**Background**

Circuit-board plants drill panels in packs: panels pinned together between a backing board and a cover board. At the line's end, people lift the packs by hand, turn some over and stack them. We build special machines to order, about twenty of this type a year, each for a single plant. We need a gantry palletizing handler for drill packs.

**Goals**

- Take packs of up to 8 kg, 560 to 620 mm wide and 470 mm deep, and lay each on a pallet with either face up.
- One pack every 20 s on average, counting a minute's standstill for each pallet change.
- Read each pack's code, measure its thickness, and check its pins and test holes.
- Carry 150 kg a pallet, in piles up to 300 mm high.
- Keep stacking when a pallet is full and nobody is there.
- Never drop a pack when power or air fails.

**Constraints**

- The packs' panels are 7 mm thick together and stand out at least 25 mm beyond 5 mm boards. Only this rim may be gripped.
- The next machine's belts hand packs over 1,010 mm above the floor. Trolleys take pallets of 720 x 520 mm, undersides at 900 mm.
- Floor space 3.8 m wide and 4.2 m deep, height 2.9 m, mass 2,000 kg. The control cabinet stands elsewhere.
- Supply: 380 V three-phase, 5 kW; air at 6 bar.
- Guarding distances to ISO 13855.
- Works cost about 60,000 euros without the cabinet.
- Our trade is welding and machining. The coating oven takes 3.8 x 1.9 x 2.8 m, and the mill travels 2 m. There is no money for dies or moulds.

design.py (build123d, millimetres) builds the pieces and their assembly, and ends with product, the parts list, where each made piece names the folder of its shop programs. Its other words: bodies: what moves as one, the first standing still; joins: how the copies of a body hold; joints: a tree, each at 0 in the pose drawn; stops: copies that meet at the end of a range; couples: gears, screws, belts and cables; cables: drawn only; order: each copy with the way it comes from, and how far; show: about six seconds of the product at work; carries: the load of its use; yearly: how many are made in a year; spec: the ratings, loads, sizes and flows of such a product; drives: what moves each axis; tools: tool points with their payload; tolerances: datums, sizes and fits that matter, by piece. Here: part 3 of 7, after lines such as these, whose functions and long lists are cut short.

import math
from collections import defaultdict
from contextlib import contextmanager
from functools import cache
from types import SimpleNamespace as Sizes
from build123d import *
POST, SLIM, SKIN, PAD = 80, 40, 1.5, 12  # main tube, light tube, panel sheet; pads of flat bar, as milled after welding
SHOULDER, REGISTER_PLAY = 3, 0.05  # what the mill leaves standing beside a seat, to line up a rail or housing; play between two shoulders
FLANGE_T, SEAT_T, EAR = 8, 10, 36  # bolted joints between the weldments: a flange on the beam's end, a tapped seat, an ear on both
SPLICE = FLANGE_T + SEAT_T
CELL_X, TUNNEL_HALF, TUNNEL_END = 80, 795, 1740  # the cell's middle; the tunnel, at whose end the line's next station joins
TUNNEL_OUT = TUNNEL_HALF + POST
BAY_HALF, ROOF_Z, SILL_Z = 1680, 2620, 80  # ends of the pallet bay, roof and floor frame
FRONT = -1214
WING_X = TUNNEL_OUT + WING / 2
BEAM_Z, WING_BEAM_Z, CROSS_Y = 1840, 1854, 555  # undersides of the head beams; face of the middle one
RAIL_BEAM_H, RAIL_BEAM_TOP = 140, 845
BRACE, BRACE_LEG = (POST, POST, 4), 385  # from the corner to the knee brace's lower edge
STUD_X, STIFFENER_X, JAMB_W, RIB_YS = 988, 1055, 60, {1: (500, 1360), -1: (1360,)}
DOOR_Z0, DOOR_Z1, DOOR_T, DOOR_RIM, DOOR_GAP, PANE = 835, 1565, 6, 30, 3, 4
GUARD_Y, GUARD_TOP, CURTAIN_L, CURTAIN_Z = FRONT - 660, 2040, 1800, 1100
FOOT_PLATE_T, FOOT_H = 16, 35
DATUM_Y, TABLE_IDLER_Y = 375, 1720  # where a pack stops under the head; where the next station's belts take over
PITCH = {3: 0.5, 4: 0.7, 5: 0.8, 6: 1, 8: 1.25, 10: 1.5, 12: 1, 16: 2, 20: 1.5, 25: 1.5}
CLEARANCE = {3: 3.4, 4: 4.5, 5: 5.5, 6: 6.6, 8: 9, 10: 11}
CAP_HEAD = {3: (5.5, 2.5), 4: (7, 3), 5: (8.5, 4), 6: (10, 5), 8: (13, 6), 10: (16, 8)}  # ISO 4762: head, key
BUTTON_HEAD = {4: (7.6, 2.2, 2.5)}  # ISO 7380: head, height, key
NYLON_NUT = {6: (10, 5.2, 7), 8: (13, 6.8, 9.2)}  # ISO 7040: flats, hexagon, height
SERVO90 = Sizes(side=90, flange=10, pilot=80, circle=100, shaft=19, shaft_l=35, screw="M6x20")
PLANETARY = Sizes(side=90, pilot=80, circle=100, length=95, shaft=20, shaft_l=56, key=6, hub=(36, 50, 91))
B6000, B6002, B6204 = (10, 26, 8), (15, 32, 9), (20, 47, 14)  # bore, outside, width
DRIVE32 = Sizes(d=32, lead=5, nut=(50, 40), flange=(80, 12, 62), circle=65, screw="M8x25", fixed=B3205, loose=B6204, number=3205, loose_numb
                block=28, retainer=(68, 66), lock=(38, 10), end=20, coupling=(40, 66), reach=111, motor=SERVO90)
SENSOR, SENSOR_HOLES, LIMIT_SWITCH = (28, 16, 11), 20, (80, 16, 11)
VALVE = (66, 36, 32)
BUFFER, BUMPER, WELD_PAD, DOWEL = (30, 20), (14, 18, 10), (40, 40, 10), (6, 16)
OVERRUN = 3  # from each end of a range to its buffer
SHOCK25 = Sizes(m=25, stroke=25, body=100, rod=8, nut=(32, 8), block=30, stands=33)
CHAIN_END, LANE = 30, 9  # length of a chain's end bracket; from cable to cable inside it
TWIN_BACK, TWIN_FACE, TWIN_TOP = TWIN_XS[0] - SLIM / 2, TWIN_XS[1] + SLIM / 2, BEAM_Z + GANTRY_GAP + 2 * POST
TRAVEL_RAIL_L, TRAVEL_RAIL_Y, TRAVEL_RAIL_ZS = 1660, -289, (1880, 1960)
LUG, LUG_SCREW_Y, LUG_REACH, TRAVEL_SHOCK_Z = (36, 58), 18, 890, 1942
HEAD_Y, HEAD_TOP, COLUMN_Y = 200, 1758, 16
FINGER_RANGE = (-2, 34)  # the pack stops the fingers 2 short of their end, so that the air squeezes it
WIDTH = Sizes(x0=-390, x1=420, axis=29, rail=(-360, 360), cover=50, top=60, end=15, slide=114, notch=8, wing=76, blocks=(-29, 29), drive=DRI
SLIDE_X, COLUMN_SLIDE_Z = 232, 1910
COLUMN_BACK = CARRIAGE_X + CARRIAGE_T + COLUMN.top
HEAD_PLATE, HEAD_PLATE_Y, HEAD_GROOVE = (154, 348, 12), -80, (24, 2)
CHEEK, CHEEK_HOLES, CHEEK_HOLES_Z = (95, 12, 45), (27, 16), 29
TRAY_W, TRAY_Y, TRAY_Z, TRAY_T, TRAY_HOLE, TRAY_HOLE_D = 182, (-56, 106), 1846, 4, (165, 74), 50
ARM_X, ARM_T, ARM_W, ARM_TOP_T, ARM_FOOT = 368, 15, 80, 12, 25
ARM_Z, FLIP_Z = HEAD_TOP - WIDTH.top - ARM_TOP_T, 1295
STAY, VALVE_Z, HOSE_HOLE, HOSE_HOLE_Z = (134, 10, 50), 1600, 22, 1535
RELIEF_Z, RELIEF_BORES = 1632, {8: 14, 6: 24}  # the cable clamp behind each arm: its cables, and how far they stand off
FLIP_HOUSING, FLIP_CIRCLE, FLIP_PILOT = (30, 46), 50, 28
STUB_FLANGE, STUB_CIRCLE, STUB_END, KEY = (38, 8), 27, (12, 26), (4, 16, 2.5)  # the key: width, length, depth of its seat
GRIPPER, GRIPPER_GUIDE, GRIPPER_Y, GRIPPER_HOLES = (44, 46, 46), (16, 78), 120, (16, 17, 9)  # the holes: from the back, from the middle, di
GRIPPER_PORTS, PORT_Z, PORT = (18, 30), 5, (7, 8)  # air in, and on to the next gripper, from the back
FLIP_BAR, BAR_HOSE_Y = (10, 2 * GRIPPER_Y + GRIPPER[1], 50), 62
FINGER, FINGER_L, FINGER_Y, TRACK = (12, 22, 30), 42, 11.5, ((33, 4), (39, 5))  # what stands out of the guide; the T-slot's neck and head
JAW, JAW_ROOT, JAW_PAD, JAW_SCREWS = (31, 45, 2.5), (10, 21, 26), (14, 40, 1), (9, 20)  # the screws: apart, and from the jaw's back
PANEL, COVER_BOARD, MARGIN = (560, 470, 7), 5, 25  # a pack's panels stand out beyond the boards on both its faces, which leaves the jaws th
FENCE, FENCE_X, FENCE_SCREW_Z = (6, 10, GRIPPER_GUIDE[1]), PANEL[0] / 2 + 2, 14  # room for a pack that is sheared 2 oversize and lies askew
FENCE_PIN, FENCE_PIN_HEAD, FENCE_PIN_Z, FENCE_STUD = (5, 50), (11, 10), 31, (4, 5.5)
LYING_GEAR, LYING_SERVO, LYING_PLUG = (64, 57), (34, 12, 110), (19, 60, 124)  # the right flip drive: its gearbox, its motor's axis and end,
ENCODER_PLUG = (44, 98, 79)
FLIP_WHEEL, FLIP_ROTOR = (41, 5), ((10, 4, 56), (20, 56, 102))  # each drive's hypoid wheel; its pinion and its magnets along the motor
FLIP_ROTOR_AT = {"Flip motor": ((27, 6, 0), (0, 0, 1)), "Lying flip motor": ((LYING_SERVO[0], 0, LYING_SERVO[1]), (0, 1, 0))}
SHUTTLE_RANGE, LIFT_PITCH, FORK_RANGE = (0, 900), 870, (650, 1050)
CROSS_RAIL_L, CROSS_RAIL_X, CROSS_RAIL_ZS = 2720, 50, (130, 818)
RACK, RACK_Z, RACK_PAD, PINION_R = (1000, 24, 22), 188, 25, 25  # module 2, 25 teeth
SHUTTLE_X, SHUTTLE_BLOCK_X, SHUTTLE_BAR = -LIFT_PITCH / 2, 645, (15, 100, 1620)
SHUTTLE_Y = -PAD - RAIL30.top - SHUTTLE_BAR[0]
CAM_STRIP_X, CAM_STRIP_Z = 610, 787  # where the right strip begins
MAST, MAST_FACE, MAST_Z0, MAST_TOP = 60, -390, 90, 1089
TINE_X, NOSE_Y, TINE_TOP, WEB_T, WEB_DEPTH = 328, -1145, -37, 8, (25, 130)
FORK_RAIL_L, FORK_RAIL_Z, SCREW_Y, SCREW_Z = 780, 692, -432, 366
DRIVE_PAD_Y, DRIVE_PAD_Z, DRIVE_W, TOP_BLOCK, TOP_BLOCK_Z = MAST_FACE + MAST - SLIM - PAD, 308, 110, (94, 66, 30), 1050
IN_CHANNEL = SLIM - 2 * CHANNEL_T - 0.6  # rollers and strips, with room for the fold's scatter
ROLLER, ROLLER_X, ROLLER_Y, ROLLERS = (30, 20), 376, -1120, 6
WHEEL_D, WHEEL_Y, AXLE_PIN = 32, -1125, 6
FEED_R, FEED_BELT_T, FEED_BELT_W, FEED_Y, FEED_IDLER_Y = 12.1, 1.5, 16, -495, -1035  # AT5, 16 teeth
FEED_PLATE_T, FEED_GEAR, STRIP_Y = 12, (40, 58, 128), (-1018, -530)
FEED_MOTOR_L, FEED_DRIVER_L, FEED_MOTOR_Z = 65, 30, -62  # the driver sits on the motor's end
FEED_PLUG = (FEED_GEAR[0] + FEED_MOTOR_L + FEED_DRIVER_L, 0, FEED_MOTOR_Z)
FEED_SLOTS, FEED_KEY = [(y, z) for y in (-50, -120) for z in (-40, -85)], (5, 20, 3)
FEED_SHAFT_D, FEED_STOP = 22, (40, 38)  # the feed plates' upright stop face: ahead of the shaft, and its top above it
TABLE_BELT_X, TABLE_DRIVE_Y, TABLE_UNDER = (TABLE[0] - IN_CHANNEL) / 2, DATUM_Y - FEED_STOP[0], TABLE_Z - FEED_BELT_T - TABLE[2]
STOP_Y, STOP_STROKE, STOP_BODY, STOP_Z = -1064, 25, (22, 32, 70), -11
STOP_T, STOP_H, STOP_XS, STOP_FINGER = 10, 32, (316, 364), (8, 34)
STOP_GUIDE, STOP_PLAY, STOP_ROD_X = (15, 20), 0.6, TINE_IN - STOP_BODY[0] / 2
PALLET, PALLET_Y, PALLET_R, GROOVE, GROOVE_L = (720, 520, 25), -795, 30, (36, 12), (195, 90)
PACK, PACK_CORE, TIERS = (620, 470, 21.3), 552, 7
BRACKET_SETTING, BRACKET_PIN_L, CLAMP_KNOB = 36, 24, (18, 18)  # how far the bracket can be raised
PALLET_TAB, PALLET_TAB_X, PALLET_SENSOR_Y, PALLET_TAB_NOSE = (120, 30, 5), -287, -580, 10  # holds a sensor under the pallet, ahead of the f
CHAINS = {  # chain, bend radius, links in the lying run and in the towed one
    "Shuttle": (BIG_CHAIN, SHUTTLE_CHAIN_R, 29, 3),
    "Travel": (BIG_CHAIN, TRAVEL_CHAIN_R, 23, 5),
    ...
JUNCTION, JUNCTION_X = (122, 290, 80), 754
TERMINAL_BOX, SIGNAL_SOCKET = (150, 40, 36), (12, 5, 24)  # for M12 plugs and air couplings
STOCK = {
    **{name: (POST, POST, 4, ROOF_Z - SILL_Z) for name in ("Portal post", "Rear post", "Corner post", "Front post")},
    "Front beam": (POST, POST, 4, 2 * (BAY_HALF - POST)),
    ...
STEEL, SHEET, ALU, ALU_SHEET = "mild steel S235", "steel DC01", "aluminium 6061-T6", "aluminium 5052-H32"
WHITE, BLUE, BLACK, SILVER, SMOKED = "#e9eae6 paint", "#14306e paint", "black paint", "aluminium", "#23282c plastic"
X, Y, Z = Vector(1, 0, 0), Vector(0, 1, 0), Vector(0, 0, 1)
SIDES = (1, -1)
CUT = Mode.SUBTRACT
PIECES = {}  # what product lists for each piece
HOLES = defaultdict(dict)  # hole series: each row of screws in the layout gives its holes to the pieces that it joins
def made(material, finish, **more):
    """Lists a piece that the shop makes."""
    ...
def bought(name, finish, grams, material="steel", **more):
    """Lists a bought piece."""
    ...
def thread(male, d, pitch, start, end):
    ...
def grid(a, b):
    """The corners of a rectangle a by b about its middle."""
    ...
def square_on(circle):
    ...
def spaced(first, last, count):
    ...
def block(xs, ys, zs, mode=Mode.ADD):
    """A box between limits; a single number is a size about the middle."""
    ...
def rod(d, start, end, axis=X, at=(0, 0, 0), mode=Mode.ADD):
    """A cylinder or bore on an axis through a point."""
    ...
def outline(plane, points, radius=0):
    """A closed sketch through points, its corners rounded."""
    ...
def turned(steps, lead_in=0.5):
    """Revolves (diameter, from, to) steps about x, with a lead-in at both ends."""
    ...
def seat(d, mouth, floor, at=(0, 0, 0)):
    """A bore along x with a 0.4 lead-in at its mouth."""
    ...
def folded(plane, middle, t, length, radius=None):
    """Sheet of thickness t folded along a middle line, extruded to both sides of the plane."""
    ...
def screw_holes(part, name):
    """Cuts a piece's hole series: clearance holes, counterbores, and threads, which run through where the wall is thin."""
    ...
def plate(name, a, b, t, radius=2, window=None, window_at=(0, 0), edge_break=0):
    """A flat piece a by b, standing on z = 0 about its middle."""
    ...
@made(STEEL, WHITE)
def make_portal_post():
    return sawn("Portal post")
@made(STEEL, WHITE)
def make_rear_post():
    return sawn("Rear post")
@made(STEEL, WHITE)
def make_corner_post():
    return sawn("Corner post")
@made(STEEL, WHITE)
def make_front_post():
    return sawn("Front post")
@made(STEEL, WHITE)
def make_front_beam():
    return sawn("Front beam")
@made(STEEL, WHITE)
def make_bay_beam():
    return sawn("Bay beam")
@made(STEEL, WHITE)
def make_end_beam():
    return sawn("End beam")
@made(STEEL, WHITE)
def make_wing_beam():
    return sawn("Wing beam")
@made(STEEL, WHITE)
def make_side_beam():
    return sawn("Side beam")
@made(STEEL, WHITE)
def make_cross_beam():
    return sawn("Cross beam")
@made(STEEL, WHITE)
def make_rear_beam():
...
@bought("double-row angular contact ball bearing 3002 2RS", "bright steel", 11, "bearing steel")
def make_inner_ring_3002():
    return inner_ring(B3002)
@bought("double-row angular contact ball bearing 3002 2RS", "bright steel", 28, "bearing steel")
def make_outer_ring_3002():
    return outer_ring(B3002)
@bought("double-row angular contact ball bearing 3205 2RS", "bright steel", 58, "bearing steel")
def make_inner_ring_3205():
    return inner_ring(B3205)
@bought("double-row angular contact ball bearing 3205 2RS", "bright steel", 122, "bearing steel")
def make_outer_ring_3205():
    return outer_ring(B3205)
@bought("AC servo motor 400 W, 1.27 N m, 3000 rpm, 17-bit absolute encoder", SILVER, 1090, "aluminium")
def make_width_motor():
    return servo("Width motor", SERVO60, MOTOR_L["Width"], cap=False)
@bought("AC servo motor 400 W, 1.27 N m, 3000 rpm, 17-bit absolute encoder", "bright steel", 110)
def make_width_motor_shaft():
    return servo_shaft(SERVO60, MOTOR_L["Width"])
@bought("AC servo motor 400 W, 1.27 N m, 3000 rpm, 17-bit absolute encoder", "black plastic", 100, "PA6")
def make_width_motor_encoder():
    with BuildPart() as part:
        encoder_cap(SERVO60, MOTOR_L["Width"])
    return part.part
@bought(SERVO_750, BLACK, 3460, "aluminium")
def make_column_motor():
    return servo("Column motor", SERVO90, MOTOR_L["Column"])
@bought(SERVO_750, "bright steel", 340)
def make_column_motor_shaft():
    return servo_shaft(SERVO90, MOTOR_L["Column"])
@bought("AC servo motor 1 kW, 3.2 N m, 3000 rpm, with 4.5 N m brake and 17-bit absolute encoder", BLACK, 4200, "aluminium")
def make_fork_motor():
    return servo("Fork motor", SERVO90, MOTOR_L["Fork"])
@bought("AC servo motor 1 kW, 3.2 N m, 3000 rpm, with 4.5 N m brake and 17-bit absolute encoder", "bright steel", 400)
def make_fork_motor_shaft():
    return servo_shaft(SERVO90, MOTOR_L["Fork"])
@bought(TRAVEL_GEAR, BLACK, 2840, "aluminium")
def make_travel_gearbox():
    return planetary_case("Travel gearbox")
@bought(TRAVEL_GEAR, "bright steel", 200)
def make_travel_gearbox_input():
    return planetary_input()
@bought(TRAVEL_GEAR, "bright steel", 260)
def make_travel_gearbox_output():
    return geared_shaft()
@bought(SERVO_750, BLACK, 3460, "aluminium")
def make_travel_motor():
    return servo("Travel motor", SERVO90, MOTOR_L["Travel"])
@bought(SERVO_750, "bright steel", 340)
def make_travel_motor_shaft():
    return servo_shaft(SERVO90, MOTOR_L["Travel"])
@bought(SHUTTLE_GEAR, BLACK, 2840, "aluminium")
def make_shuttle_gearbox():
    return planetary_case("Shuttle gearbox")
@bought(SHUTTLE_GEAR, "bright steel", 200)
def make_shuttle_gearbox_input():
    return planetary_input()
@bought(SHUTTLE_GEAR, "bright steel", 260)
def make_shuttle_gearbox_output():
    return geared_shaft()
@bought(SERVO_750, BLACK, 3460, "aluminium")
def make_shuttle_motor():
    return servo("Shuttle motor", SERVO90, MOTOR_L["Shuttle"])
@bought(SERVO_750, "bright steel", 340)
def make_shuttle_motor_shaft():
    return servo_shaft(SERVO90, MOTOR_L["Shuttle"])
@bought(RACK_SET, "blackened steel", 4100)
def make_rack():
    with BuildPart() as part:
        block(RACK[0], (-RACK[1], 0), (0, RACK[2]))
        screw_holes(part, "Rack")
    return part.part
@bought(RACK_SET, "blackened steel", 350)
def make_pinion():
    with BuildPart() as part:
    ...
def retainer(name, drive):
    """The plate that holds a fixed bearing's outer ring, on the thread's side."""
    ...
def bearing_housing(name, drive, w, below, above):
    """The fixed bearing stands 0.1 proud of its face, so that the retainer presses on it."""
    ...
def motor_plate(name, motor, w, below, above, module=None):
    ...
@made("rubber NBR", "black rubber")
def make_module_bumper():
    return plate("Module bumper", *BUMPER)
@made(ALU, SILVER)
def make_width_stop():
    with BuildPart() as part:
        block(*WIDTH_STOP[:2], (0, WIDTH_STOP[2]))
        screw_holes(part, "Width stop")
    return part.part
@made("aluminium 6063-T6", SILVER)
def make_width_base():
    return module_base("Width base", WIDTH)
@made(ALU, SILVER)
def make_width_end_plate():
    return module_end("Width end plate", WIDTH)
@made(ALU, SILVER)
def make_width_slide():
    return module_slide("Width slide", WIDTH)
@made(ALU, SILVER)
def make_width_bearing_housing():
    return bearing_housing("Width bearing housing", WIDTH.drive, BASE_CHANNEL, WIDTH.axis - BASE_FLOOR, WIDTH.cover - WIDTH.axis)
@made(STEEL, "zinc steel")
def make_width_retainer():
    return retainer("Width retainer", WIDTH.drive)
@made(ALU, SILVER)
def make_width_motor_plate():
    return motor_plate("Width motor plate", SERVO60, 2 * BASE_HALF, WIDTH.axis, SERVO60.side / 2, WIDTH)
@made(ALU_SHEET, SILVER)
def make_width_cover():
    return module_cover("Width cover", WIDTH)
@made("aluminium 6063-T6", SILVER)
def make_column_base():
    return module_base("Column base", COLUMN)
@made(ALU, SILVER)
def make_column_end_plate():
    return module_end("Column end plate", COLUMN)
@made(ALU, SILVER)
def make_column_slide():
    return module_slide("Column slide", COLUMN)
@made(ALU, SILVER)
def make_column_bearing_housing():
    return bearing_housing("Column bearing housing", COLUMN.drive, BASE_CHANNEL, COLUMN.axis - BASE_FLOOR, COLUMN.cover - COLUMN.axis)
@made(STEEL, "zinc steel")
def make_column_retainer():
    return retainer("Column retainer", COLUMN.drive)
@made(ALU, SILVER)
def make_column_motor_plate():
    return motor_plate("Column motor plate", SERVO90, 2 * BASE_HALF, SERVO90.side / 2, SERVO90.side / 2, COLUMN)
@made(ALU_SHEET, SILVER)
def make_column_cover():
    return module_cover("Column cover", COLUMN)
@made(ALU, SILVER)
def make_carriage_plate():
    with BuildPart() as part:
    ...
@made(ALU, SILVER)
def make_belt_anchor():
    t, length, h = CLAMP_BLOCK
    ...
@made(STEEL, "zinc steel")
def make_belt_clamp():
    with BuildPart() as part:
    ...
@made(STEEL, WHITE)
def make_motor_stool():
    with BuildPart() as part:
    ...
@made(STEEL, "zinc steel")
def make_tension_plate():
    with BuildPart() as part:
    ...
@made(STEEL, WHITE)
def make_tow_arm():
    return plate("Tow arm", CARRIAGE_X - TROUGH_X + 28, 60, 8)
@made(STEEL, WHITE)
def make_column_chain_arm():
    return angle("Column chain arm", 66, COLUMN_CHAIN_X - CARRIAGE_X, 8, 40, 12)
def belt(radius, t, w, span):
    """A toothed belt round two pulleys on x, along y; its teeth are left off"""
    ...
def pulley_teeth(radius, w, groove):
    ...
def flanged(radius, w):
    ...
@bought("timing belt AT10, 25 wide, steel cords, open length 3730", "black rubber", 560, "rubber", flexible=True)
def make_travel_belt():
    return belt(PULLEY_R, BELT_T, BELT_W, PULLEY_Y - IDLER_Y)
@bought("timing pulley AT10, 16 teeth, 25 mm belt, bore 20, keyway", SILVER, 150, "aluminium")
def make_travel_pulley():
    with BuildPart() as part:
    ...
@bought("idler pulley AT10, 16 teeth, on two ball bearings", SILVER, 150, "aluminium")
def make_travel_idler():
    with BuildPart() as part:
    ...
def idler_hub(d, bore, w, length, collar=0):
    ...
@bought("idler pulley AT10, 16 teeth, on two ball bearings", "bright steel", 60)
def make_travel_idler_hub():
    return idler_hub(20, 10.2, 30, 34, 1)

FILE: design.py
# ---------------------------------------------------------------- pieces: head
@made(ALU, SILVER)
def make_head_plate():
    w, length, t = HEAD_PLATE
    with BuildPart() as part:
        with BuildSketch():
            RectangleRounded(w, length, 4)
        extrude(amount=t)
        with BuildSketch(), Locations((0, COLUMN_Y - HEAD_PLATE_Y - length / 2)):
            Rectangle(w, HEAD_GROOVE[0])
        extrude(amount=HEAD_GROOVE[1], mode=CUT)
        screw_holes(part, "Head plate")
    return part.part


@made(ALU, SILVER)
def make_head_cheek():
    with BuildPart() as part:
        block(CHEEK[0], (0, CHEEK[1]), (0, CHEEK[2]))
        screw_holes(part, "Head cheek")
    return part.part


@made(STEEL, WHITE)
def make_cable_tray():
    t = TRAY_T
    with BuildPart() as part:
        folded(Plane.XZ, [(t / 2, -30), (t / 2, -t / 2), (TRAY_W - t / 2, -t / 2), (TRAY_W - t / 2, 70)], t, TRAY_Y[1] - TRAY_Y[0])
        rod(TRAY_HOLE_D, -t, 0, Z, (TRAY_HOLE[0] - COLUMN_BACK, TRAY_HOLE[1] - sum(TRAY_Y) / 2, 0), CUT)  # the looms drop through to the head
        screw_holes(part, "Cable tray")
    return part.part


@made(ALU, SILVER)
def make_arm_top():
    half, reach = WIDTH.slide / 2, ARM_X + ARM_T - SLIDE_X
    edge = [(-half, WIDTH.wing), (half, WIDTH.wing), (reach, ARM_W / 2)]
    with BuildPart() as part:
        extrude(outline(Plane.XY, edge + [(x, -y) for x, y in reversed(edge)]), amount=ARM_TOP_T, dir=Z)
        screw_holes(part, "Arm top")
    return part.part


@made(ALU, SILVER)
def make_arm():
    with BuildPart() as part:
        block((0, ARM_T), ARM_W, (-ARM_FOOT, ARM_Z - FLIP_Z))
        chamfer(part.edges().filter_by(Axis.X).group_by(Axis.Z)[0], 12)
        rod(B6002[1] - 4, 0, ARM_T, mode=CUT)
        rod(HOSE_HOLE, 0, ARM_T, at=(0, 0, HOSE_HOLE_Z - FLIP_Z), mode=CUT)
        screw_holes(part, "Arm")
    return part.part


def grommet(hole, wall):
    with BuildPart() as part:
        turned([(hole + 3, -2, 0), (hole, 0, wall), (hole + 3, wall, wall + 2)])
        rod(hole - 6, -2, wall + 2, mode=CUT)
    return part.part


@bought("split rubber grommet for a 22 hole in a 15 wall", "black rubber", 5, "rubber")
def make_grommet():
    return grommet(HOSE_HOLE, ARM_T)


@bought("split rubber grommet for a 22 hole in a 10 wall", "black rubber", 4, "rubber")
def make_bar_grommet():
    return grommet(HOSE_HOLE, FLIP_BAR[0])


@bought("split rubber grommet for a 22 hole in a 1.5 wall", "black rubber", 2, "rubber")
def make_housing_grommet():
    return grommet(HOSE_HOLE, SKIN)


@bought("split rubber grommet for a 50 hole in a 4 wall", "black rubber", 5, "rubber")
def make_tray_grommet():
    return grommet(TRAY_HOLE_D, TRAY_T)


@bought("hinged twin cable clamp for 8 and 6 mm, M4 fixing", "black plastic", 6, "PA6")
def make_cable_clamp():  # takes the swinging loops' pull off the plugs
    with BuildPart() as part:
        block(14, (-6, 18), (0, 4))
        block(14, 12, (0, 30))
        for d, z in RELIEF_BORES.items():
            rod(d, -6, 6, Y, (0, 0, z), CUT)
        screw_holes(part, "Cable clamp")
    return part.part


@made(ALU, SILVER)
def make_stay():
    length, t, h = STAY
    with BuildPart() as part:
        extrude(outline(Plane.XZ, [(0, 0), (-length, 0), (-length, -5), (-14, -h), (0, -h)]), amount=t / 2, both=True)
        screw_holes(part, "Stay")
    return part.part


@made(ALU, SILVER)
def make_flip_housing():
    length, side = FLIP_HOUSING
    with BuildPart() as part:
        block((0, length), side, side)
        fillet(part.edges().filter_by(Axis.X), 5)
        seat(B6002[1], 0, 2 * B6002[2] + 0.1)
        rod(FLIP_PILOT, 0, length, mode=CUT)
        screw_holes(part, "Flip housing")
    return part.part


def keyseat(d, x, key=KEY):
    """For a DIN 6885 A key, toward -z."""
    with BuildSketch(Plane.XY.offset(-d / 2)) as slot:
        with Locations((x, 0)):
            SlotOverall(key[1], key[0])
    extrude(slot.sketch, amount=key[2], mode=CUT)


@made("steel C45", "blackened steel")
def make_stub_shaft():
    """x = 0 at the arm's outer face, where the bearings begin."""
    back, groove, end = -ARM_T - 1, 2 * B6002[2], FLIP_HOUSING[0] - 5
    with BuildPart() as part:
        turned([(STUB_FLANGE[0], back - STUB_FLANGE[1], back), (19, back, 0), (B6002[0], 0, groove), (14.3, groove, groove + 1.1),
                (B6002[0], groove + 1.1, end), (STUB_END[0] - 0.02, end, end + STUB_END[1])])
        keyseat(STUB_END[0], FLIP_HOUSING[0] + 10)
        screw_holes(part, "Stub shaft")
    return part.part


def parallel_key(w, length):
    with BuildPart() as part:
        with BuildSketch():
            SlotOverall(length, w)
        extrude(amount=-w)
    return part.part


@bought("parallel key DIN 6885 A 4 x 4 x 16", "bright steel", 2)
def make_key():
    return parallel_key(*KEY[:2])


@bought("parallel key DIN 6885 A 5 x 5 x 20", "bright steel", 4)
def make_feed_key():
    return parallel_key(*FEED_KEY[:2])


@bought("external circlip DIN 471 15 x 1", "blackened steel", 1, "spring steel", flexible=True)
def make_circlip():
    with BuildPart() as part:
        rod(19.5, 0, 1)
        rod(14.3, 0, 1, mode=CUT)
        block((0, 1), 2, (0, 12), CUT)
    return part.part


FLIP_DRIVE = "AC servo 100 W with 0.32 N m brake, 17-bit absolute encoder and 25:1 right-angle gearbox, hollow shaft 12"


def flip_rotor(name, play=0, mode=Mode.ADD):
    where, axis = FLIP_ROTOR_AT[name]
    for d, start, end in FLIP_ROTOR:
        rod(d + 2 * play, start - play, end + play, Vector(axis), where, mode)


def flip_wheel(name, play=0, mode=Mode.ADD):
    """The hollow shaft with its wheel, whose face lies beside the pinion. The teeth are left off"""
    (d, t), face = FLIP_WHEEL, FLIP_ROTOR_AT[name][0][0] - FLIP_ROTOR[0][0] / 2 - 0.3
    rod(20 + 2 * play, -2.5 if play else 0, face + play, mode=mode)
    rod(d + 2 * play, face - t - play, face + 10 * play, mode=mode)


def flip_output(name):
    with BuildPart() as part:
        flip_wheel(name)
        keyed_bore(STUB_END[0], KEY[0], 0, 30)
    return part.part


@bought(FLIP_DRIVE, BLACK, 1000, "aluminium")
def make_flip_motor():
    with BuildPart() as part:
        extrude(outline(Plane.XZ, [(0, -23), (24, -23), (45, 0), (45, 52), (0, 52)]), amount=23, both=True)
        block((3, 43), 40, (52, 122))
        block((-9, 3), 16, (98, 118))  # plug
        turned([(FLIP_PILOT - 0.08, -2.5, 1)])
        flip_wheel("Flip motor", 0.05, CUT)
        flip_rotor("Flip motor", 0.05, CUT)
        screw_holes(part, "Flip motor")
    return part.part


LYING_DRIVE = "AC servo 100 W with 0.32 N m brake, 17-bit absolute encoder and 25:1 hypoid gearbox, hollow shaft 12, motor lying"


@bought(LYING_DRIVE, BLACK, 1250, "aluminium")
def make_lying_flip_motor():
    """The right arm's drive: its motor lies behind the gearbox, with the plug upright."""
    (out, top), (x, z, end), (plug_x, plug_y, plug_top), half = LYING_GEAR, LYING_SERVO, LYING_PLUG, FLIP_HOUSING[1] / 2
    with BuildPart() as part:
        extrude(outline(Plane.XZ, [(0, -half), (45, -half), (out, half), (out - 6, top), (10, top), (10, half), (0, half)]), amount=half, both=True)
        with BuildSketch(Plane.XZ), Locations((x, z)):
            RectangleRounded(40, 40, 5)
        extrude(amount=-end)
        rod(34, end, end + 20, Y, (x, 0, z))  # encoder
        for d, start, stop in ((16, z, top + 30), (22, top + 30, plug_top - 6), (14, plug_top - 6, plug_top)):
            rod(d, start, stop, Z, (plug_x, plug_y, 0))
        rod(12, z, ENCODER_PLUG[2], Z, (*ENCODER_PLUG[:2], 0))
        turned([(FLIP_PILOT - 0.08, -2.5, 1)])
        flip_wheel("Lying flip motor", 0.05, CUT)
        flip_rotor("Lying flip motor", 0.05, CUT)
        screw_holes(part, "Lying flip motor")
    return part.part


def hollow_shaft(d, bore, key, length):
    with BuildPart() as part:
        rod(d, 0, length)
        keyed_bore(bore, key[0], 0, length)
    return part.part


@bought(FLIP_DRIVE, "bright steel", 76)
def make_flip_motor_output():
    return flip_output("Flip motor")


@bought(FLIP_DRIVE, "bright steel", 110)
def make_flip_motor_rotor():
    with BuildPart() as part:
        flip_rotor("Flip motor")
    return part.part


@bought(LYING_DRIVE, "bright steel", 76)
def make_lying_flip_motor_output():
    return flip_output("Lying flip motor")


@bought(LYING_DRIVE, "bright steel", 110)
def make_lying_flip_motor_rotor():
    with BuildPart() as part:
        flip_rotor("Lying flip motor")
    return part.part


@made(ALU, SILVER)
def make_flip_bar():
    t, length, h = FLIP_BAR
    with BuildPart() as part:
        with BuildSketch(Plane.YZ):
            RectangleRounded(length, h, 4)
            with GridLocations(2 * BAR_HOSE_Y, 0, 2, 1):
                Circle(HOSE_HOLE / 2, mode=CUT)
            with Locations(*square_on(FLIP_CIRCLE)):  # a hex key reaches the flip motor's screws
                Circle(7.5 / 2, mode=CUT)
        extrude(amount=-t)
        screw_holes(part, "Flip bar")
    return part.part


AIR_GRIPPER = "long-stroke parallel air gripper, bore 25, fingers side by side and geared by rack and pinion, 200 N at 6 bar, 36 mm a finger, with throttles and reed switches"


def finger_track(zs, play=0, mode=Mode.ADD):
    """A T along z behind the guide's face, which lies at x = 0. Each finger fills one half of it."""
    (neck, depth), (head, t) = TRACK
    block((-1, depth), neck + 2 * play, zs, mode)
    block((depth - play, depth + t + play), head + 2 * play, zs, mode)


@bought(AIR_GRIPPER, SILVER, 470, "aluminium")
def make_gripper():
    """The guide's face at x = 0, the body toward +x, the air ports toward -y."""
    (length, w, h), (back, up, d) = GRIPPER, GRIPPER_HOLES
    with BuildPart() as part:
        block((0, length), w, h)
        block((0, GRIPPER_GUIDE[0]), w, GRIPPER_GUIDE[1])
        finger_track(GRIPPER_GUIDE[1], 0.05, CUT)
        for side in SIDES:
            rod(d, -w, w, Y, (length - back, 0, side * up), CUT)
            for port in GRIPPER_PORTS:  # push-in fittings
                rod(PORT[0], -w / 2 - PORT[1], -w / 2, Y, (length - port, 0, side * PORT_Z))
        screw_holes(part, "Gripper")
    return part.part


@bought(AIR_GRIPPER, "bright steel", 95)
def make_gripper_finger():
    """The upper jaw's finger, shut. Its rack and the pinion are left off"""
    (out, w, h), top = FINGER, GRIPPER_GUIDE[1] / 2 - FINGER_RANGE[1]
    with BuildPart() as part:
        block((-out, -0.5), (FINGER_Y - w / 2, FINGER_Y + w / 2), (top - h, top))
        finger_track((top - FINGER_L, top))
        split(bisect_by=Plane((0, 0.3, 0), z_dir=Y))
        screw_holes(part, "Gripper finger")
    return part.part


@made("steel C45", "nickel")
def make_jaw():
    """A level blade on a root of half its width, which passes the other jaw's root. Its back lies on z = 0."""
    (length, w, t), (root_t, root_w, root_h) = JAW, JAW_ROOT
    heel = (-root_t - 2, w / 2 - root_w)
    with BuildPart() as part:
        with BuildSketch() as blade:
            with BuildLine():
                Polyline((0, w / 2), (-length, w / 2), (-length, -w / 2), (heel[0], -w / 2), heel, (0, heel[1]), close=True)
            make_face()
            fillet(blade.vertices().sort_by_distance((*heel, 0))[0], 5.2)
            fillet(blade.vertices().group_by(Axis.X)[0], 3)
        extrude(amount=-root_h, dir=Z)
        block((-length, -root_t), w, (-root_h, -t), CUT)
        block((-length, 0), (-w / 2, heel[1]), (-root_h, -t), CUT)
        screw_holes(part, "Jaw")
    return part.part

@made(ALU, SILVER)
def make_fence_block():
    """Carries the fence's pins; two set screws hold them where the jaws' bite is right."""
    with BuildPart() as part:
        block((0, GRIPPER_GUIDE[0]), *FENCE[1:])
        screw_holes(part, "Fence block")
        for side in SIDES:
            rod(FENCE_PIN[0] + 0.05, 0, GRIPPER_GUIDE[0], at=(0, 0, side * FENCE_PIN_Z), mode=CUT)
    return part.part


@made("stainless steel 304", "stainless steel")
def make_edge_fence():
    """Squares the pack as the arms close, and guides its edge while the jaws lift it."""
    with BuildPart() as part:
        block((0, FENCE[0]), *FENCE[1:])
        screw_holes(part, "Edge fence")
    return part.part


@bought("shoulder screw 5 x 50 with M4 thread and tall head, hardened and ground", "ground steel", 16,
        threads=[thread(True, FENCE_STUD[0], PITCH[4], (0, 0, 0), (-FENCE_STUD[1], 0, 0))])
def make_fence_pin():
    (d, length), (head, h) = FENCE_PIN, FENCE_PIN_HEAD
    with BuildPart() as part:
        turned([(FENCE_STUD[0], -FENCE_STUD[1], 0), (d, 0, length), (head, length, length + h)], 0.1)
        with BuildSketch(Plane.YZ.offset(length + h)):
            RegularPolygon(1.5, 6, major_radius=False)
        extrude(amount=-3, mode=CUT)
    return part.part


@made("rubber NBR", "black rubber")
def make_jaw_pad():
    return plate("Jaw pad", *JAW_PAD)


# ---------------------------------------------------------------- pieces: pallet lifts and forks
@made(STEEL, "blackened steel")
def make_fork_bearing_housing():
    return bearing_housing("Fork bearing housing", DRIVE32, DRIVE_W, DRIVE_PAD_Y - SCREW_Y, 38)


@made(STEEL, "zinc steel")
def make_fork_retainer():
    return retainer("Fork retainer", DRIVE32)


@made(ALU, SILVER)
def make_fork_motor_plate():
    return motor_plate("Fork motor plate", SERVO90, DRIVE_W - REGISTER_PLAY, DRIVE_PAD_Y - SCREW_Y, 48)


@made(STEEL, "blackened steel")
def make_top_bearing_housing():
    w, depth, h = TOP_BLOCK
    with BuildPart() as part:
        block((-h, 0), w - REGISTER_PLAY, (SCREW_Y - MAST_FACE + PAD, SCREW_Y - MAST_FACE + PAD + depth))
        seat(B6204[1], 0, -B6204[2] - 2)  # the bearing floats
        rod(B6204[1] - 6, 0, -h, mode=CUT)
        screw_holes(part, "Top bearing housing")
    return part.part


def roller(d, length, bore, rows):
    """Ball bearings side by side on a sleeve; they turn, but are drawn as one piece with it"""
    faces = spaced(1, length - 1, rows + 1)
    rings = [step for a, b in zip(faces, faces[1:]) for step in ((d - 1.5, a, a + 0.4), (d, a + 0.4, b))]
    with BuildPart() as part:
        turned([(bore + 7, 0, 1), *rings, (bore + 7, length - 1, length)], 0.3)
        rod(bore, 0, length, mode=CUT)
    return part.part


@bought("guide roller 30 x 20, two ball bearings on a sleeve, bore 8", "bright steel", 80)
def make_side_roller():
    return roller(*ROLLER, 8.2, 2)


@bought("carrying roller 32 x 33.4, three ball bearings on a sleeve, bore 6", "bright steel", 150)
def make_nose_roller():
    return roller(WHEEL_D, IN_CHANNEL, AXLE_PIN + 0.05, 3)


@bought("grooved pin with round head 6 x 40", "blackened steel", 11)
def make_axle_pin():  # ISO 8746
    with BuildPart() as part:
        rod(10.2, -3.6, 0, Z)
        fillet(part.edges().sort_by(Axis.Z)[0], 2.5)
        rod(AXLE_PIN, 0, SLIM, Z)
        chamfer(part.edges().sort_by(Axis.Z)[-1], 0.3)
    return part.part


def feed_plate(name, side):
    """The shaft runs through the origin. The slots tighten the belt; the upright edge stops a pallet, or a pack on the table."""
    outboard, (ahead, top) = (side - 1) * FEED_PLATE_T / 2, FEED_STOP
    with BuildPart() as part:
        with BuildSketch(Plane.YZ) as shape:
            with BuildLine():
                Polyline((27, top), (-ahead, top), (-ahead, -25), (-135, -25), (-135, -100), (27, -100), close=True)
            make_face()
            fillet([corner for corner in shape.vertices() if corner.X > 0 or corner.Y < 0], 9)
            fillet(shape.vertices().group_by(Axis.Y)[-1].sort_by(Axis.X)[0], 2)
            with Locations(*FEED_SLOTS):
                SlotCenterToCenter(6, CLEARANCE[5], mode=CUT)
        extrude(amount=-FEED_PLATE_T)
        seat(B6002[1], outboard, outboard - side * B6002[2])
        rod(B6002[1] - 4, 0, -FEED_PLATE_T, mode=CUT)
        screw_holes(part, name)
    return part.part


@made(ALU, SILVER)
def make_right_feed_plate():
    return feed_plate("Right feed plate", 1)


@made(ALU, SILVER)
def make_left_feed_plate():
    return feed_plate("Left feed plate", -1)


def belt_shaft(belt_x):
    """Thick between the gearbox and the far bearing, so that the belts' pull tilts it under 7 minutes of arc in its bearings."""
    face, end = belt_x - SLIM / 2, belt_x + 11
    left, right = FEED_PLATE_T + FEED_GEAR[0] + 1 - face, face - FEED_PLATE_T
    with BuildPart() as part:
        turned([(STUB_END[0], -end, 0.5 - face), (B6002[0], 0.5 - face, left), (FEED_SHAFT_D, left, right), (B6002[0], right, face - 0.5), (STUB_END[0], face - 0.5, end)])
        keyseat(B6002[0], FEED_PLATE_T + FEED_GEAR[0] / 2 - face, FEED_KEY)
        for side in SIDES:
            keyseat(STUB_END[0], side * belt_x)
    return part.part


@made("steel C45", "blackened steel")
def make_feed_shaft():
    return belt_shaft(TINE_X)


@made("steel C45", "blackened steel")
def make_table_shaft():
    return belt_shaft(TABLE_BELT_X)


FEED_DRIVE = "brushless gear motor 24 V 90 W with encoder and built-in fieldbus driver, 30:1 flat gearbox, hollow shaft 15"


@bought(FEED_DRIVE, BLACK, 1900, "aluminium")
def make_feed_motor():
    t, w, h = FEED_GEAR
    with BuildPart() as part:
        block((0, t), w, (27 - h, 27))
        fillet(part.edges().filter_by(Axis.X), 6)
        rod(w - 2, t, t + FEED_MOTOR_L, at=(0, 0, FEED_MOTOR_Z))
        rod(w - 4, t + FEED_MOTOR_L, FEED_PLUG[0], at=(0, 0, FEED_MOTOR_Z))  # driver
        rod(25.1, 0, t, mode=CUT)
        screw_holes(part, "Feed motor")
    return part.part


@bought(FEED_DRIVE, "bright steel", 70)
def make_feed_motor_output():
    return hollow_shaft(25, B6002[0], FEED_KEY, FEED_GEAR[0] - 1)


@bought("timing pulley AT5, 16 teeth, 16 mm belt, bore 12", SILVER, 30, "aluminium")
def make_feed_pulley():
    with BuildPart() as part:
        turned([(19, -20, -19), (22, -19, -10.5), *flanged(FEED_R, FEED_BELT_W + 2)])
        pulley_teeth(FEED_R, FEED_BELT_W + 2, 2.6)
        keyed_bore(STUB_END[0], KEY[0], -20, 11)
        screw_holes(part, "Feed pulley")
    return part.part


@bought("idler pulley 24.2 x 22 on needle bearings", SILVER, 20, "aluminium")
def make_feed_idler():
    with BuildPart() as part:
        turned([(2 * FEED_R, -11, 11)])
        rod(12.06, -11, 11, mode=CUT)
    return part.part


@bought("idler pulley 24.2 x 22 on needle bearings", "bright steel", 25)
def make_feed_idler_hub():
    return idler_hub(12, AXLE_PIN + 0.05, 22, IN_CHANNEL)


@bought("timing belt AT5, 16 wide, polyamide fabric on the teeth, endless, 1160 long, 232 teeth", "dark grey rubber", 62, "rubber", flexible=True)
def make_feed_belt():  # the fabric slides at 0.25: 400 N under a full pallet. Eight teeth in mesh bear 450 N on each belt
    return belt(FEED_R, FEED_BELT_T, FEED_BELT_W, FEED_Y - FEED_IDLER_Y)


@bought("timing belt AT5, 16 wide, polyamide fabric on the teeth, endless, 2850 long, 570 teeth", "dark grey rubber", 150, "rubber", flexible=True)
def make_table_belt():
    return belt(FEED_R, FEED_BELT_T, FEED_BELT_W, TABLE_IDLER_Y - TABLE_DRIVE_Y)


@made("acetal (POM)", "white plastic")
def make_wear_strip():
    with BuildPart() as part:
        block(IN_CHANNEL, STRIP_Y[1] - STRIP_Y[0], (-20, 0))
        screw_holes(part, "Wear strip")
    return part.part


STOP_CYLINDER = "free-mount air cylinder 16 x 25, non-rotating rod, with reed switches"


@bought(STOP_CYLINDER, SILVER, 90, "aluminium")
def make_stop_cylinder():
    w, depth, h = STOP_BODY
    with BuildPart() as part:
        block(w, depth, (-h, 0))
        chamfer(part.edges().filter_by(Axis.Z), 1.5)
        rod(8.1, 3 - h, 0, Z, mode=CUT)
        for z in (-10, 10 - h):  # push-in fittings
            rod(8, -w / 2 - 10, -w / 2, at=(0, 0, z))
        screw_holes(part, "Stop cylinder")
    return part.part


@bought(STOP_CYLINDER, "stainless steel", 20)
def make_stop_rod():
    with BuildPart() as part:
        rod(8, -56, 0, Z)
        screw_holes(part, "Stop rod")
    return part.part


@made(STEEL, "zinc steel")
def make_pallet_stop():
    """A block across the tine, with a foot for the cylinder's rod at the origin."""
    inner, outer, heel = (x - STOP_ROD_X for x in (*STOP_XS, TINE_X + SLIM / 2 - 1.5))
    with BuildPart() as part:
        extrude(outline(Plane.XZ, [(-8, 0), (heel, 0), (heel, 8), (outer, 8), (outer, STOP_H), (inner, STOP_H), (inner, 8), (-8, 8)], 2), amount=STOP_T / 2, both=True)
        screw_holes(part, "Pallet stop")
    return part.part


@made(STEEL, "blackened steel")
def make_stop_finger():
    """It runs between the stop's guides. A pallet that comes too early meets its ramp and presses the stop down."""
    t, length = STOP_FINGER
    with BuildPart() as part:
        extrude(outline(Plane.YZ, [(0, 0), (0, STOP_H), (-8, STOP_H), (-length, 8), (-length, 0)], 1), amount=t / 2, both=True)
        screw_holes(part, "Stop finger")
    return part.part


@made("phenolic laminate", "#d9703f plastic")
def make_pallet():
    w, depth, t = PALLET
    with BuildPart() as part:
        with BuildSketch():
            RectangleRounded(w, depth, PALLET_R)
        extrude(amount=t)
        with BuildSketch(Plane.XY.offset(t)):  # grooves for the packs' pins
            with GridLocations(w, 0, 2, 1):
                RectangleRounded(2 * GROOVE_L[0], GROOVE[0], 10)
            with GridLocations(0, depth, 1, 2):
                RectangleRounded(GROOVE[0], 2 * GROOVE_L[1], 10)
        extrude(amount=-GROOVE[1], mode=CUT)
    return part.part


@made(STEEL, WHITE)
def make_pallet_sensor_tab():
    return plate("Pallet sensor tab", *PALLET_TAB)


@bought("drill pack 620 x 470 with its backing and cover boards", "#d8cdb8 plastic", 8000, "FR4", prop=True)
def make_pack_tier():
    with BuildPart() as part:
        block(PACK_CORE, PACK[1] - 2 * MARGIN, (0, COVER_BOARD))
        block(*PACK[:2], (COVER_BOARD, COVER_BOARD + PANEL[2]))
        block(PACK_CORE, PACK[1], (COVER_BOARD, PACK[2]))
    return part.part


@bought("aluminium entry sheet 620 x 470", "polished aluminium", 390, "aluminium", prop=True)
def make_entry_sheet():
    return plate("Entry sheet", PACK[0], PACK[1], 0.5)


@bought("drill pack 560 x 470 with its backing and cover boards", "polished aluminium", 5400, "FR4", prop=True)
def make_drill_pack():
    w, depth, t = PANEL
    with BuildPart() as part:
        block(w, depth, t)
        block(w - 2 * MARGIN, depth - 2 * MARGIN, t + 2 * COVER_BOARD)
    return part.part


# ---------------------------------------------------------------- pieces: screws
def socket(key, top, depth):
    with BuildSketch(Plane.XY.offset(top)) as hexagon:
        RegularPolygon(key / 2, 6, major_radius=False)
    extrude(hexagon.sketch, amount=-depth, mode=CUT)


@cache
def make_cap_screw(m, length):
    head, key = CAP_HEAD[m]
    with BuildPart() as part:
        rod(m, -length, 0, Z)
        rod(head, 0, m, Z)
        socket(key, m, 0.55 * m)
    return part.part


@cache
def make_button_screw(m, length):
    head, h, key = BUTTON_HEAD[m]
    with BuildPart() as part:
        revolve(outline(Plane.XZ, [(0, -length), (m / 2, -length), (m / 2, 0), (head / 2, 0), (head * 0.45, h * 0.4), (key * 0.65, h), (0, h)]), Axis.Z)
        socket(key, h, 0.6 * h)
    return part.part


@cache
def make_nylon_nut(m):
    flats, hexagon, h = NYLON_NUT[m]
    with BuildPart() as part:
        with BuildSketch():
            RegularPolygon(flats / 2, 6, major_radius=False)
        extrude(amount=hexagon)
        with Locations((0, 0, (hexagon + h) / 2)):
            Cone(0.47 * flats, 0.4 * flats, h - hexagon)
        rod(m, 0, h, Z, mode=CUT)
    return part.part


def parallel_pin(d, length):
    with BuildPart() as part:
        rod(d, 0, length, Z)
        chamfer(part.edges().filter_by(GeomType.CIRCLE), 0.3)
    return part.part


@bought("ISO2338 6x16", "ground steel", 3.5)
def make_dowel():
    return parallel_pin(*DOWEL)


@bought("ISO2338 6x24", "ground steel", 5.3)
def make_bracket_pin():
    return parallel_pin(AXLE_PIN, BRACKET_PIN_L)


@cache
def make_set_screw(m, length):
    with BuildPart() as part:
        rod(m, -length, 0, Z)
        socket(m / 2, 0, 2)
    return part.part


# ---------------------------------------------------------------- layout: places, bodies, joins and order of assembly
PLACES, BODIES, JOINS, ORDER, MEMBERS, WELDMENT = defaultdict(list), defaultdict(list), [], [], {}, {}
NOW = Sizes(place=Location(), body="frame", steps=ORDER, moves=())
NUT = "Nylon nut"


def at(origin=(0, 0, 0), x=X, z=Z):
    return Location(Plane(origin, x_dir=x, z_dir=z))


def point(p):
    return (NOW.place * Pos(p)).position


def direction(way):
    return point(way) - NOW.place.position


def listed(vector):
    return [round(v, 4) + 0 for v in vector]


def place_of(copy):
    piece, _, number = copy.rpartition("-")
    return PLACES[piece][int(number) - 1]


@contextmanager
def on(body=None, place=Location()):
    """What follows belongs to this body and is measured in this sub-assembly's axes."""
    before = NOW.body, NOW.place
    NOW.body, NOW.place = body or NOW.body, NOW.place * place
    yield
    NOW.body, NOW.place = before


@contextmanager
def brought_in(*moves):
    """What follows reaches its place through the frame by these further moves, counted outward."""
    before, NOW.moves = NOW.moves, moves
    yield
    NOW.moves = before


def step(copies, way, travel=100, **more):
    if way is not None:
        more.update({"path": [listed(move) for move in (direction(way) * travel, *NOW.moves)]} if NOW.moves else {"from": listed(direction(way)), "travel": travel})
    NOW.steps.append({"put": list(copies), **more})


@contextmanager
def group(name, way, travel):
    """Built on the bench, then brought in as one."""
    before, NOW.steps = NOW.steps, []
    with brought_in():
        yield
    before.append({"group": name, "steps": NOW.steps})
    NOW.steps = before
    step([f"@{name}"], way, travel)


def new(piece, place, body=None):
    PLACES[piece].append(NOW.place * place)
    BODIES[body or NOW.body].append(f"{piece}-{len(PLACES[piece])}")
    return BODIES[body or NOW.body][-1]


def put(piece, place, way, travel=100, body=None, **joins):
    """One copy, the way it comes from, and its joins, such as weld=[...]."""
    copy = new(piece, place, body)
    step([copy], way, travel)
    JOINS.extend([copy, other, kind] for kind, others in joins.items() for other in others)
    return copy


def unit(way, travel, *parts):
    """The parts of one bought unit, each as (piece, place, body)."""
    copies = [new(*part) for part in parts]
    step(copies, way, travel)
    return copies


def member(piece, centre, axis, way, turn=0):
    """A length from the cut list, MIG welded to every member of its own weldment that it touches."""
    w, h, _, length = STOCK[piece]
    place = Pos(centre) * Rot(0, 0, turn) * at(x=axis, z=Y if axis == Z else Z)
    ends = [(NOW.place * place * Pos(s * length / 2, s * w / 2, s * h / 2)).position for s in SIDES]
    box = [sorted(pair) for pair in zip(*ends)]
    overlaps = {other: sorted(min(a[1], b[1]) - max(a[0], b[0]) for a, b in zip(box, room)) for other, room in MEMBERS.items() if WELDMENT[other] is NOW.steps}
    copy = put(piece, place, way, 200, weld=[other for other, shared in overlaps.items() if shared[0] > -0.01 and shared[1] > 10])
    MEMBERS[copy], WELDMENT[copy] = box, NOW.steps
    return copy


def member_at(p):
    return next(copy for copy, box in MEMBERS.items() if all(low - 0.01 < v < high + 0.01 for v, (low, high) in zip(point(p), box)))


def add_hole(copy, p, way, **sizes):
    inverse = place_of(copy).inverse()
    start, end = ((inverse * Pos(point(q))).position for q in (p, p + way))
    HOLES[copy.rpartition("-")[0]][tuple(round(v, 2) for v in start)] = Sizes(at=Vector(listed(start)), way=Vector(listed(end - start)), **sizes)

def screws(size, points, way, through, into, grip, sink=0, kind="Cap", travel=0, **more):
    """Screws that enter at points, pass grip through some copies and run in another (None: the member that is there; NUT: nuts).

    Those in tapped holes go in with medium thread lock, but for the ones through acrylic.
    """
    m, length = map(int, size[1:].split("x"))
    piece, copies, nuts = f"{kind} screw {size}", [], []
    PIECES[piece] = {"bought": f"{dict(Cap='ISO4762', Button='ISO7380', Set='ISO4026')[kind]} {size}",
                     "finish": "zinc steel" if kind == "Button" else "blackened steel"}
    for p in map(Vector, points):
        copies.append(new(piece, Location(Plane(p + way * sink, z_dir=-way))))
        for copy in through:  # the holes of the large panels are 1 wider, for the welded frame
            add_hole(copy, p, way, tapped=False, m=m, d=CLEARANCE[m] + (piece == "Button screw M4x10"), depth=grip, sink=sink * (copy == through[0]))
        mouth, bite = p + way * grip, length + sink - grip
        if into == NUT:
            PIECES[f"{NUT} M{m}"] = {"bought": f"ISO7040 M{m}", "finish": "zinc steel"}
            nuts.append(new(f"{NUT} M{m}", Location(Plane(mouth, z_dir=way))))
        else:
            add_hole(into or member_at(mouth + way), mouth, way, tapped=True, m=m, bite=bite, depth=math.ceil(bite + 1.5 * PITCH[m]))
    step(copies, -way, travel or length + sink + 5, **more)
    if nuts:
        step(nuts, way, 15)
    return copies


def guide(axis, rail, length, place, seat_copy, stations, body):
    """A profile rail with its blocks; returns each block with the places of its four holes."""
    with on(place=place):
        track, *blocks = unit(Z, 60, (f"{axis} rail", Location()),
                              *[(f"{axis} guide block", Pos(x, 0, 0), b) for x, b in zip(stations, body if isinstance(body, list) else [body] * len(stations))])
        holes = rail_holes(rail, length)
        covered = [x for x in holes if any(abs(x - s) < rail.block[0] / 2 + rail.m for s in stations)]
        shift = math.copysign(min(max(stations) - min(stations), 150) + rail.block[0] + 15, -stations[-1] if len(stations) < 2 else -sum(stations))
        for xs, more in (([x for x in holes if x not in covered], {}), (covered, {"aside": {b: listed(direction(X * shift)) for b in blocks}})):
            screws(rail.screw, [(x, 0, rail.h) for x in xs], -Z, [], seat_copy, rail.h, rail.sink, **more)
        return [(b, [point((s + x, y, rail.top)) for x, y in grid(*rail.holes)]) for b, s in zip(blocks, stations)]


def onto_blocks(size, blocks, way, carrier, t, sink=0):
    for guide_block_copy, holes in blocks:
        screws(size, [(NOW.place.inverse() * Pos(p)).position - way * t for p in holes], way, [carrier], guide_block_copy, t, sink)


def bearing(number, place, way, body):
    """Along x of its place."""
    return unit(way, 40, (f"Outer ring {number}", place * at(x=Y, z=X)), (f"Inner ring {number}", place * at(x=Y, z=X), body))


def chain(axis, place, way, run_body, loop_body, shift=0, travel=80):
    """An energy chain; returns its two end brackets and the way of the cables through it."""
    size, radius, lying, towed = CHAINS[axis]
    with on(place=place):
        run, loop = unit(way, travel, (f"{axis} chain run", Location(), run_body), (f"{axis} chain loop", Pos(shift, 0, 0), loop_body))
        fixed, moving = X * lying * size.pitch, Vector(shift + towed * size.pitch, 0, 2 * radius)
        return Sizes(place=NOW.place, floor=size.h / 2 - 4, screws=Y * (13 if size.w > CHAIN_END else 7),
                     ends=((run, run_body, fixed, -Z), (loop, loop_body, moving, Z if axis == "Column" else -Z)),
                     way=[point(fixed + X * CHAIN_END), loop_body, point((shift - radius, 0, 0)), point((shift - radius, 0, 2 * radius)),
                          point(moving + X * CHAIN_END)])


def chain_screws(laid, *seats):
    for (copy, body, start, way), into in zip(laid.ends, seats):
        with on(body, laid.place):
            screws("M4x8", [start + X * (CHAIN_END / 2) + laid.screws * s + way * laid.floor for s in SIDES], way, [copy], into, 4, travel=40)


def screwed_on(piece, place, size, spots, t, into=None, kind="Cap", sink=0):
    """A piece that lies on z = 0 of its place and is screwed down through its thickness t."""
    with on(place=place):
        copy = put(piece, Location(), Z, 40)
        screws(size, [(x, y, t) for x, y in spots], -Z, [copy], into, t, sink, kind)
    return copy


def terminal_box(place, into):
    return screwed_on("Terminal box", place, "M4x25", [(s * (TERMINAL_BOX[0] / 2 - 10), 0) for s in SIDES], TERMINAL_BOX[2], into, sink=17)


def sensor(place, into):
    return screwed_on("Photo sensor", place, "M3x14", [(s * SENSOR_HOLES / 2, 0) for s in SIDES], SENSOR[2], into)


def valve(place, into):
    return screwed_on("Air valve", place, "M4x40", [(s * 22, 0) for s in SIDES], VALVE[2], into)


def set_screw(p, way, into, shaft_d, length, sink=0):
    screws(f"M4x{length}", [Vector(p) - way * (shaft_d / 2 + length + sink)], way, [], into, 0, sink, kind="Set")


def stud(piece, p, way, into, m, length):
    """A bought part that screws in by its own stud."""
    add_hole(into, Vector(p), -way, tapped=True, m=m, bite=length, depth=math.ceil(length + 1.5 * PITCH[m]))
    return put(piece, Location(Plane(p, z_dir=way)), way, length + 5)


def shock_buffer(piece, size, tip, way, into):
    """A shock absorber screwed through its block, the rod pointing that way."""
    return stud(piece, Vector(tip) - way * size.stands, way, into, size.m, size.body + size.stroke - size.stands)


def geared_drive(axis, output_body, mount, t, sink=0):
    """A planetary gearbox screwed to its mount at x = 0, and the motor on it."""
    rotor, flange = f"{axis.lower()} rotor", Pos(PLANETARY.length, 0, 0)
    case, hub, output = unit(X, 80, (f"{axis} gearbox", Location()), (f"{axis} gearbox input", Location(), rotor), (f"{axis} gearbox output", Location(), output_body))
    screws("M6x16", [(-t, y, z) for y, z in square_on(PLANETARY.circle)], X, [mount], case, t, sink)
    motor = unit(X, 45, (f"{axis} motor", flange), (f"{axis} motor shaft", flange, rotor))
    JOINS.append([hub, motor[1], "clamp"])
    screws(SERVO90.screw, [(PLANETARY.length + SERVO90.flange, y, z) for y, z in square_on(SERVO90.circle)], -X, motor[:1], case, SERVO90.flange)
    return motor, (hub, output)


def cell_x(side, distance):
    return CELL_X + side * distance


# The frame: four weldments, each of which fits the coating oven and a lorry. They are bolted together on site.
PORTAL_X, CORNER_X = TUNNEL_HALF + POST / 2, BAY_HALF - POST / 2
WALL_Y, REAR_Y, FRONT_Y = POST / 2, TUNNEL_END - POST / 2, FRONT + POST / 2
BAY_Y, TUNNEL_Y = (FRONT + POST) / 2, (TUNNEL_END + SPLICE) / 2
LOW, HIGH, EAVE_Z, MID_Z = SILL_Z + POST / 2, BEAM_Z + POST / 2, ROOF_Z - SLIM / 2, (SILL_Z + ROOF_Z) / 2
RAIL_BEAM_ZS = (SILL_Z + RAIL_BEAM_H / 2, RAIL_BEAM_TOP - RAIL_BEAM_H / 2)
TRANSOM_ZS, GUARD_RAIL_ZS = (DOOR_Z0 - SLIM / 2, DOOR_Z1 + SLIM / 2), spaced(SILL_Z + SLIM / 2, GUARD_TOP - SLIM / 2, 3)
LUGS = {"front": [(TWIN_BACK - LUG[0] / 2, TRAVEL_RAIL_Y - LUG_REACH), (TWIN_FACE + LUG[0] / 2, TRAVEL_RAIL_Y - LUG_REACH)], "middle": [(TWIN_BACK - LUG[0] / 2, WALL_Y)],
        "rear": [(TWIN_BACK - LUG[0] / 2, TRAVEL_RAIL_Y + LUG_REACH), (TWIN_FACE + LUG[0] / 2, TRAVEL_RAIL_Y + LUG_REACH)]}
FEET, gantry_seats = [], {}


def splice(beam, side, distance, y, z, way, ear):
    """A bolted joint on the face at y, and the beam that runs from it that way."""
    w = STOCK[beam][0]
    return Sizes(beam=beam, way=way, turn=90 - 90 * side, kind="Beam" if w == POST else "Light", root=Vector(cell_x(side, distance), y, z),
                 place=at((cell_x(side, distance), y, z), ear, way) * Pos(EAR / 2, 0, 0), spots=[(w / 2 + 2, v, SPLICE) for v in ((-22, 22) if w == POST else (0,))])


def splice_seats(splices):
    for joint in splices:
        joint.seat = put(f"{joint.kind} seat", joint.place, joint.way, weld=[member_at(joint.root - joint.way)])


def flanged_beam(joint):
    beam = member(joint.beam, joint.root + joint.way * (SPLICE + STOCK[joint.beam][3] / 2), Y, -joint.way, joint.turn)
    joint.flange = put(f"{joint.kind} flange", joint.place * Pos(0, 0, SEAT_T), -joint.way, weld=[beam])


def splice_screws(splices):
    for joint in splices:
        with on(place=joint.place):
            screws("M8x16", joint.spots, -Z, [joint.flange], joint.seat, FLANGE_T)


def upright(piece, x, y, way, turn=0):
    """A post with its foot plate."""
    post = member(piece, (x, y, SILL_Z + STOCK[piece][3] / 2), Z, way, turn)
    put("Foot plate", Pos(x, y, SILL_Z - FOOT_PLATE_T), -Z, 30, weld=[post])
    FEET.append(Pos(x, y, 0))
    return post


def levelling_feet():
    """One under each post that has none yet."""
    for k in range(len(PLACES["Levelling foot"]), len(FEET)):
        with group(f"foot {k + 1}", -Z, 60):
            put("Levelling foot", FEET[k] * Pos(0, 0, FOOT_H), Z)
            put("Foot nut", FEET[k] * Pos(0, 0, SILL_Z - FOOT_PLATE_T - 14.8), Z)


def seats_for_gantry(where, beam):
    for x, y in LUGS[where]:
        gantry_seats[x, y] = put("Gantry seat", Pos(x, y, BEAM_Z + POST), Z, weld=[beam])


tunnel_splices = [joint for s in SIDES for joint in (
    splice("Side beam", s, PORTAL_X, POST, LOW, Y, X * -s), splice("Side beam", s, PORTAL_X, POST, HIGH, Y, Z),
    splice("Side eave", s, TUNNEL_OUT - SLIM / 2, POST, EAVE_Z, Y, -Z))]
bay_splices = [joint for s in SIDES for joint in (
    *[splice("End beam", s, CORNER_X, 0, z, -Y, Z) for z in (LOW, HIGH)], splice("Bay beam", s, PORTAL_X, 0, HIGH, -Y, Z),
    splice("Bay eave", s, BAY_HALF - SLIM / 2, 0, EAVE_Z, -Y, -Z), splice("Rafter", s, BAY_HALF / 3, POST - SLIM, EAVE_Z, -Y, -Z))]
guard_splices = {s: [splice("Guard rail", s, BAY_HALF - SLIM / 2, FRONT, z, -Y, Z) for z in GUARD_RAIL_ZS] for s in SIDES}
RACK_X = SHUTTLE_X + sum(SHUTTLE_RANGE) / 2
BUFFER_TIPS = [Vector(SHUTTLE_X + end + s * (SHUTTLE_BAR[2] / 2 + OVERRUN), SHUTTLE_Y + SHUTTLE_BAR[0] / 2, CROSS_RAIL_ZS[0] + 42)
               for end, s in zip(reversed(SHUTTLE_RANGE), SIDES)]
LIMIT_SENSOR_X = CAM_STRIP_X - SHUTTLE_RANGE[1] - 1

with group("portal", None, 0):
    posts = [upright("Portal post", cell_x(1, PORTAL_X), WALL_Y, Z)]
    for z in RAIL_BEAM_ZS:
        rail_beam = member("Rail beam", (CELL_X, WALL_Y, z), X, -Y)
    posts.append(upright("Portal post", cell_x(-1, PORTAL_X), WALL_Y, -X))
    for s in SIDES:
        for z in RAIL_BEAM_ZS:
            member("Wing rail beam", (cell_x(s, WING_X), WALL_Y, z), X, -Y)
        member("Wing beam", (cell_x(s, WING_X), WALL_Y, WING_BEAM_Z + POST / 2), X, -Y)
        upright("Corner post", cell_x(s, CORNER_X), WALL_Y, X * s, 90 - 90 * s)
        member("Wing stud", (cell_x(s, STUD_X), POST - SLIM / 2, sum(RAIL_BEAM_ZS) / 2), Z, Y)
        member("Jamb", (cell_x(s, TUNNEL_OUT + JAMB_W / 2), POST - SLIM / 2, (RAIL_BEAM_TOP + WING_BEAM_Z) / 2), Z, -Y)
        member("Wing eave", (cell_x(s, WING_X), POST - SLIM / 2, EAVE_Z), X, Z)
    cantilever = member("Cantilever", (cell_x(-1, TUNNEL_HALF) + STOCK["Cantilever"][3] / 2, WALL_Y, HIGH), X, Z)
    put("Knee brace", Pos(cell_x(-1, TUNNEL_HALF - BRACE_LEG / 2), WALL_Y, BEAM_Z - BRACE_LEG / 2) * Rot(0, -45, 0) * Pos(0, 0, POST / 2), -Y, 200,
        weld=[posts[1], cantilever])
    seats_for_gantry("middle", cantilever)
    member("Cross eave", (CELL_X, POST - SLIM / 2, EAVE_Z), X, Z)
    for x, z in grid(CROSS_RAIL_L / 2, CROSS_RAIL_ZS[1] - CROSS_RAIL_ZS[0]):
        member("Shuttle pad", (CROSS_RAIL_X + x, -PAD / 2, sum(CROSS_RAIL_ZS) / 2 + z), X, -Y)
    rack_pad = member("Rack pad", (RACK_X, -RACK_PAD / 2, RACK_Z + RACK[2] - 1 - STOCK["Rack pad"][1] / 2), X, -Y)
    buffer_blocks = [member("Buffer block", (tip.X + s * (SHOCK25.stands + SHOCK25.block / 2), -STOCK["Buffer block"][3] / 2, tip.Z), Y, -Y)
                     for s, tip in zip(SIDES, BUFFER_TIPS)]
    for s, end in zip(SIDES, reversed(SHUTTLE_RANGE)):
        member("Cam strip", (LIMIT_SENSOR_X + end + s * (1 + STOCK["Cam strip"][3] / 2), -PAD / 2, CAM_STRIP_Z), X, -Y)
    earth_pad = put("Weld pad", at((JUNCTION_X - 100, POST, RAIL_BEAM_ZS[1]), z=Y), Y, weld=[rail_beam])  # masked from the coat, as all seats and flanges are
    splice_seats(tunnel_splices + bay_splices)
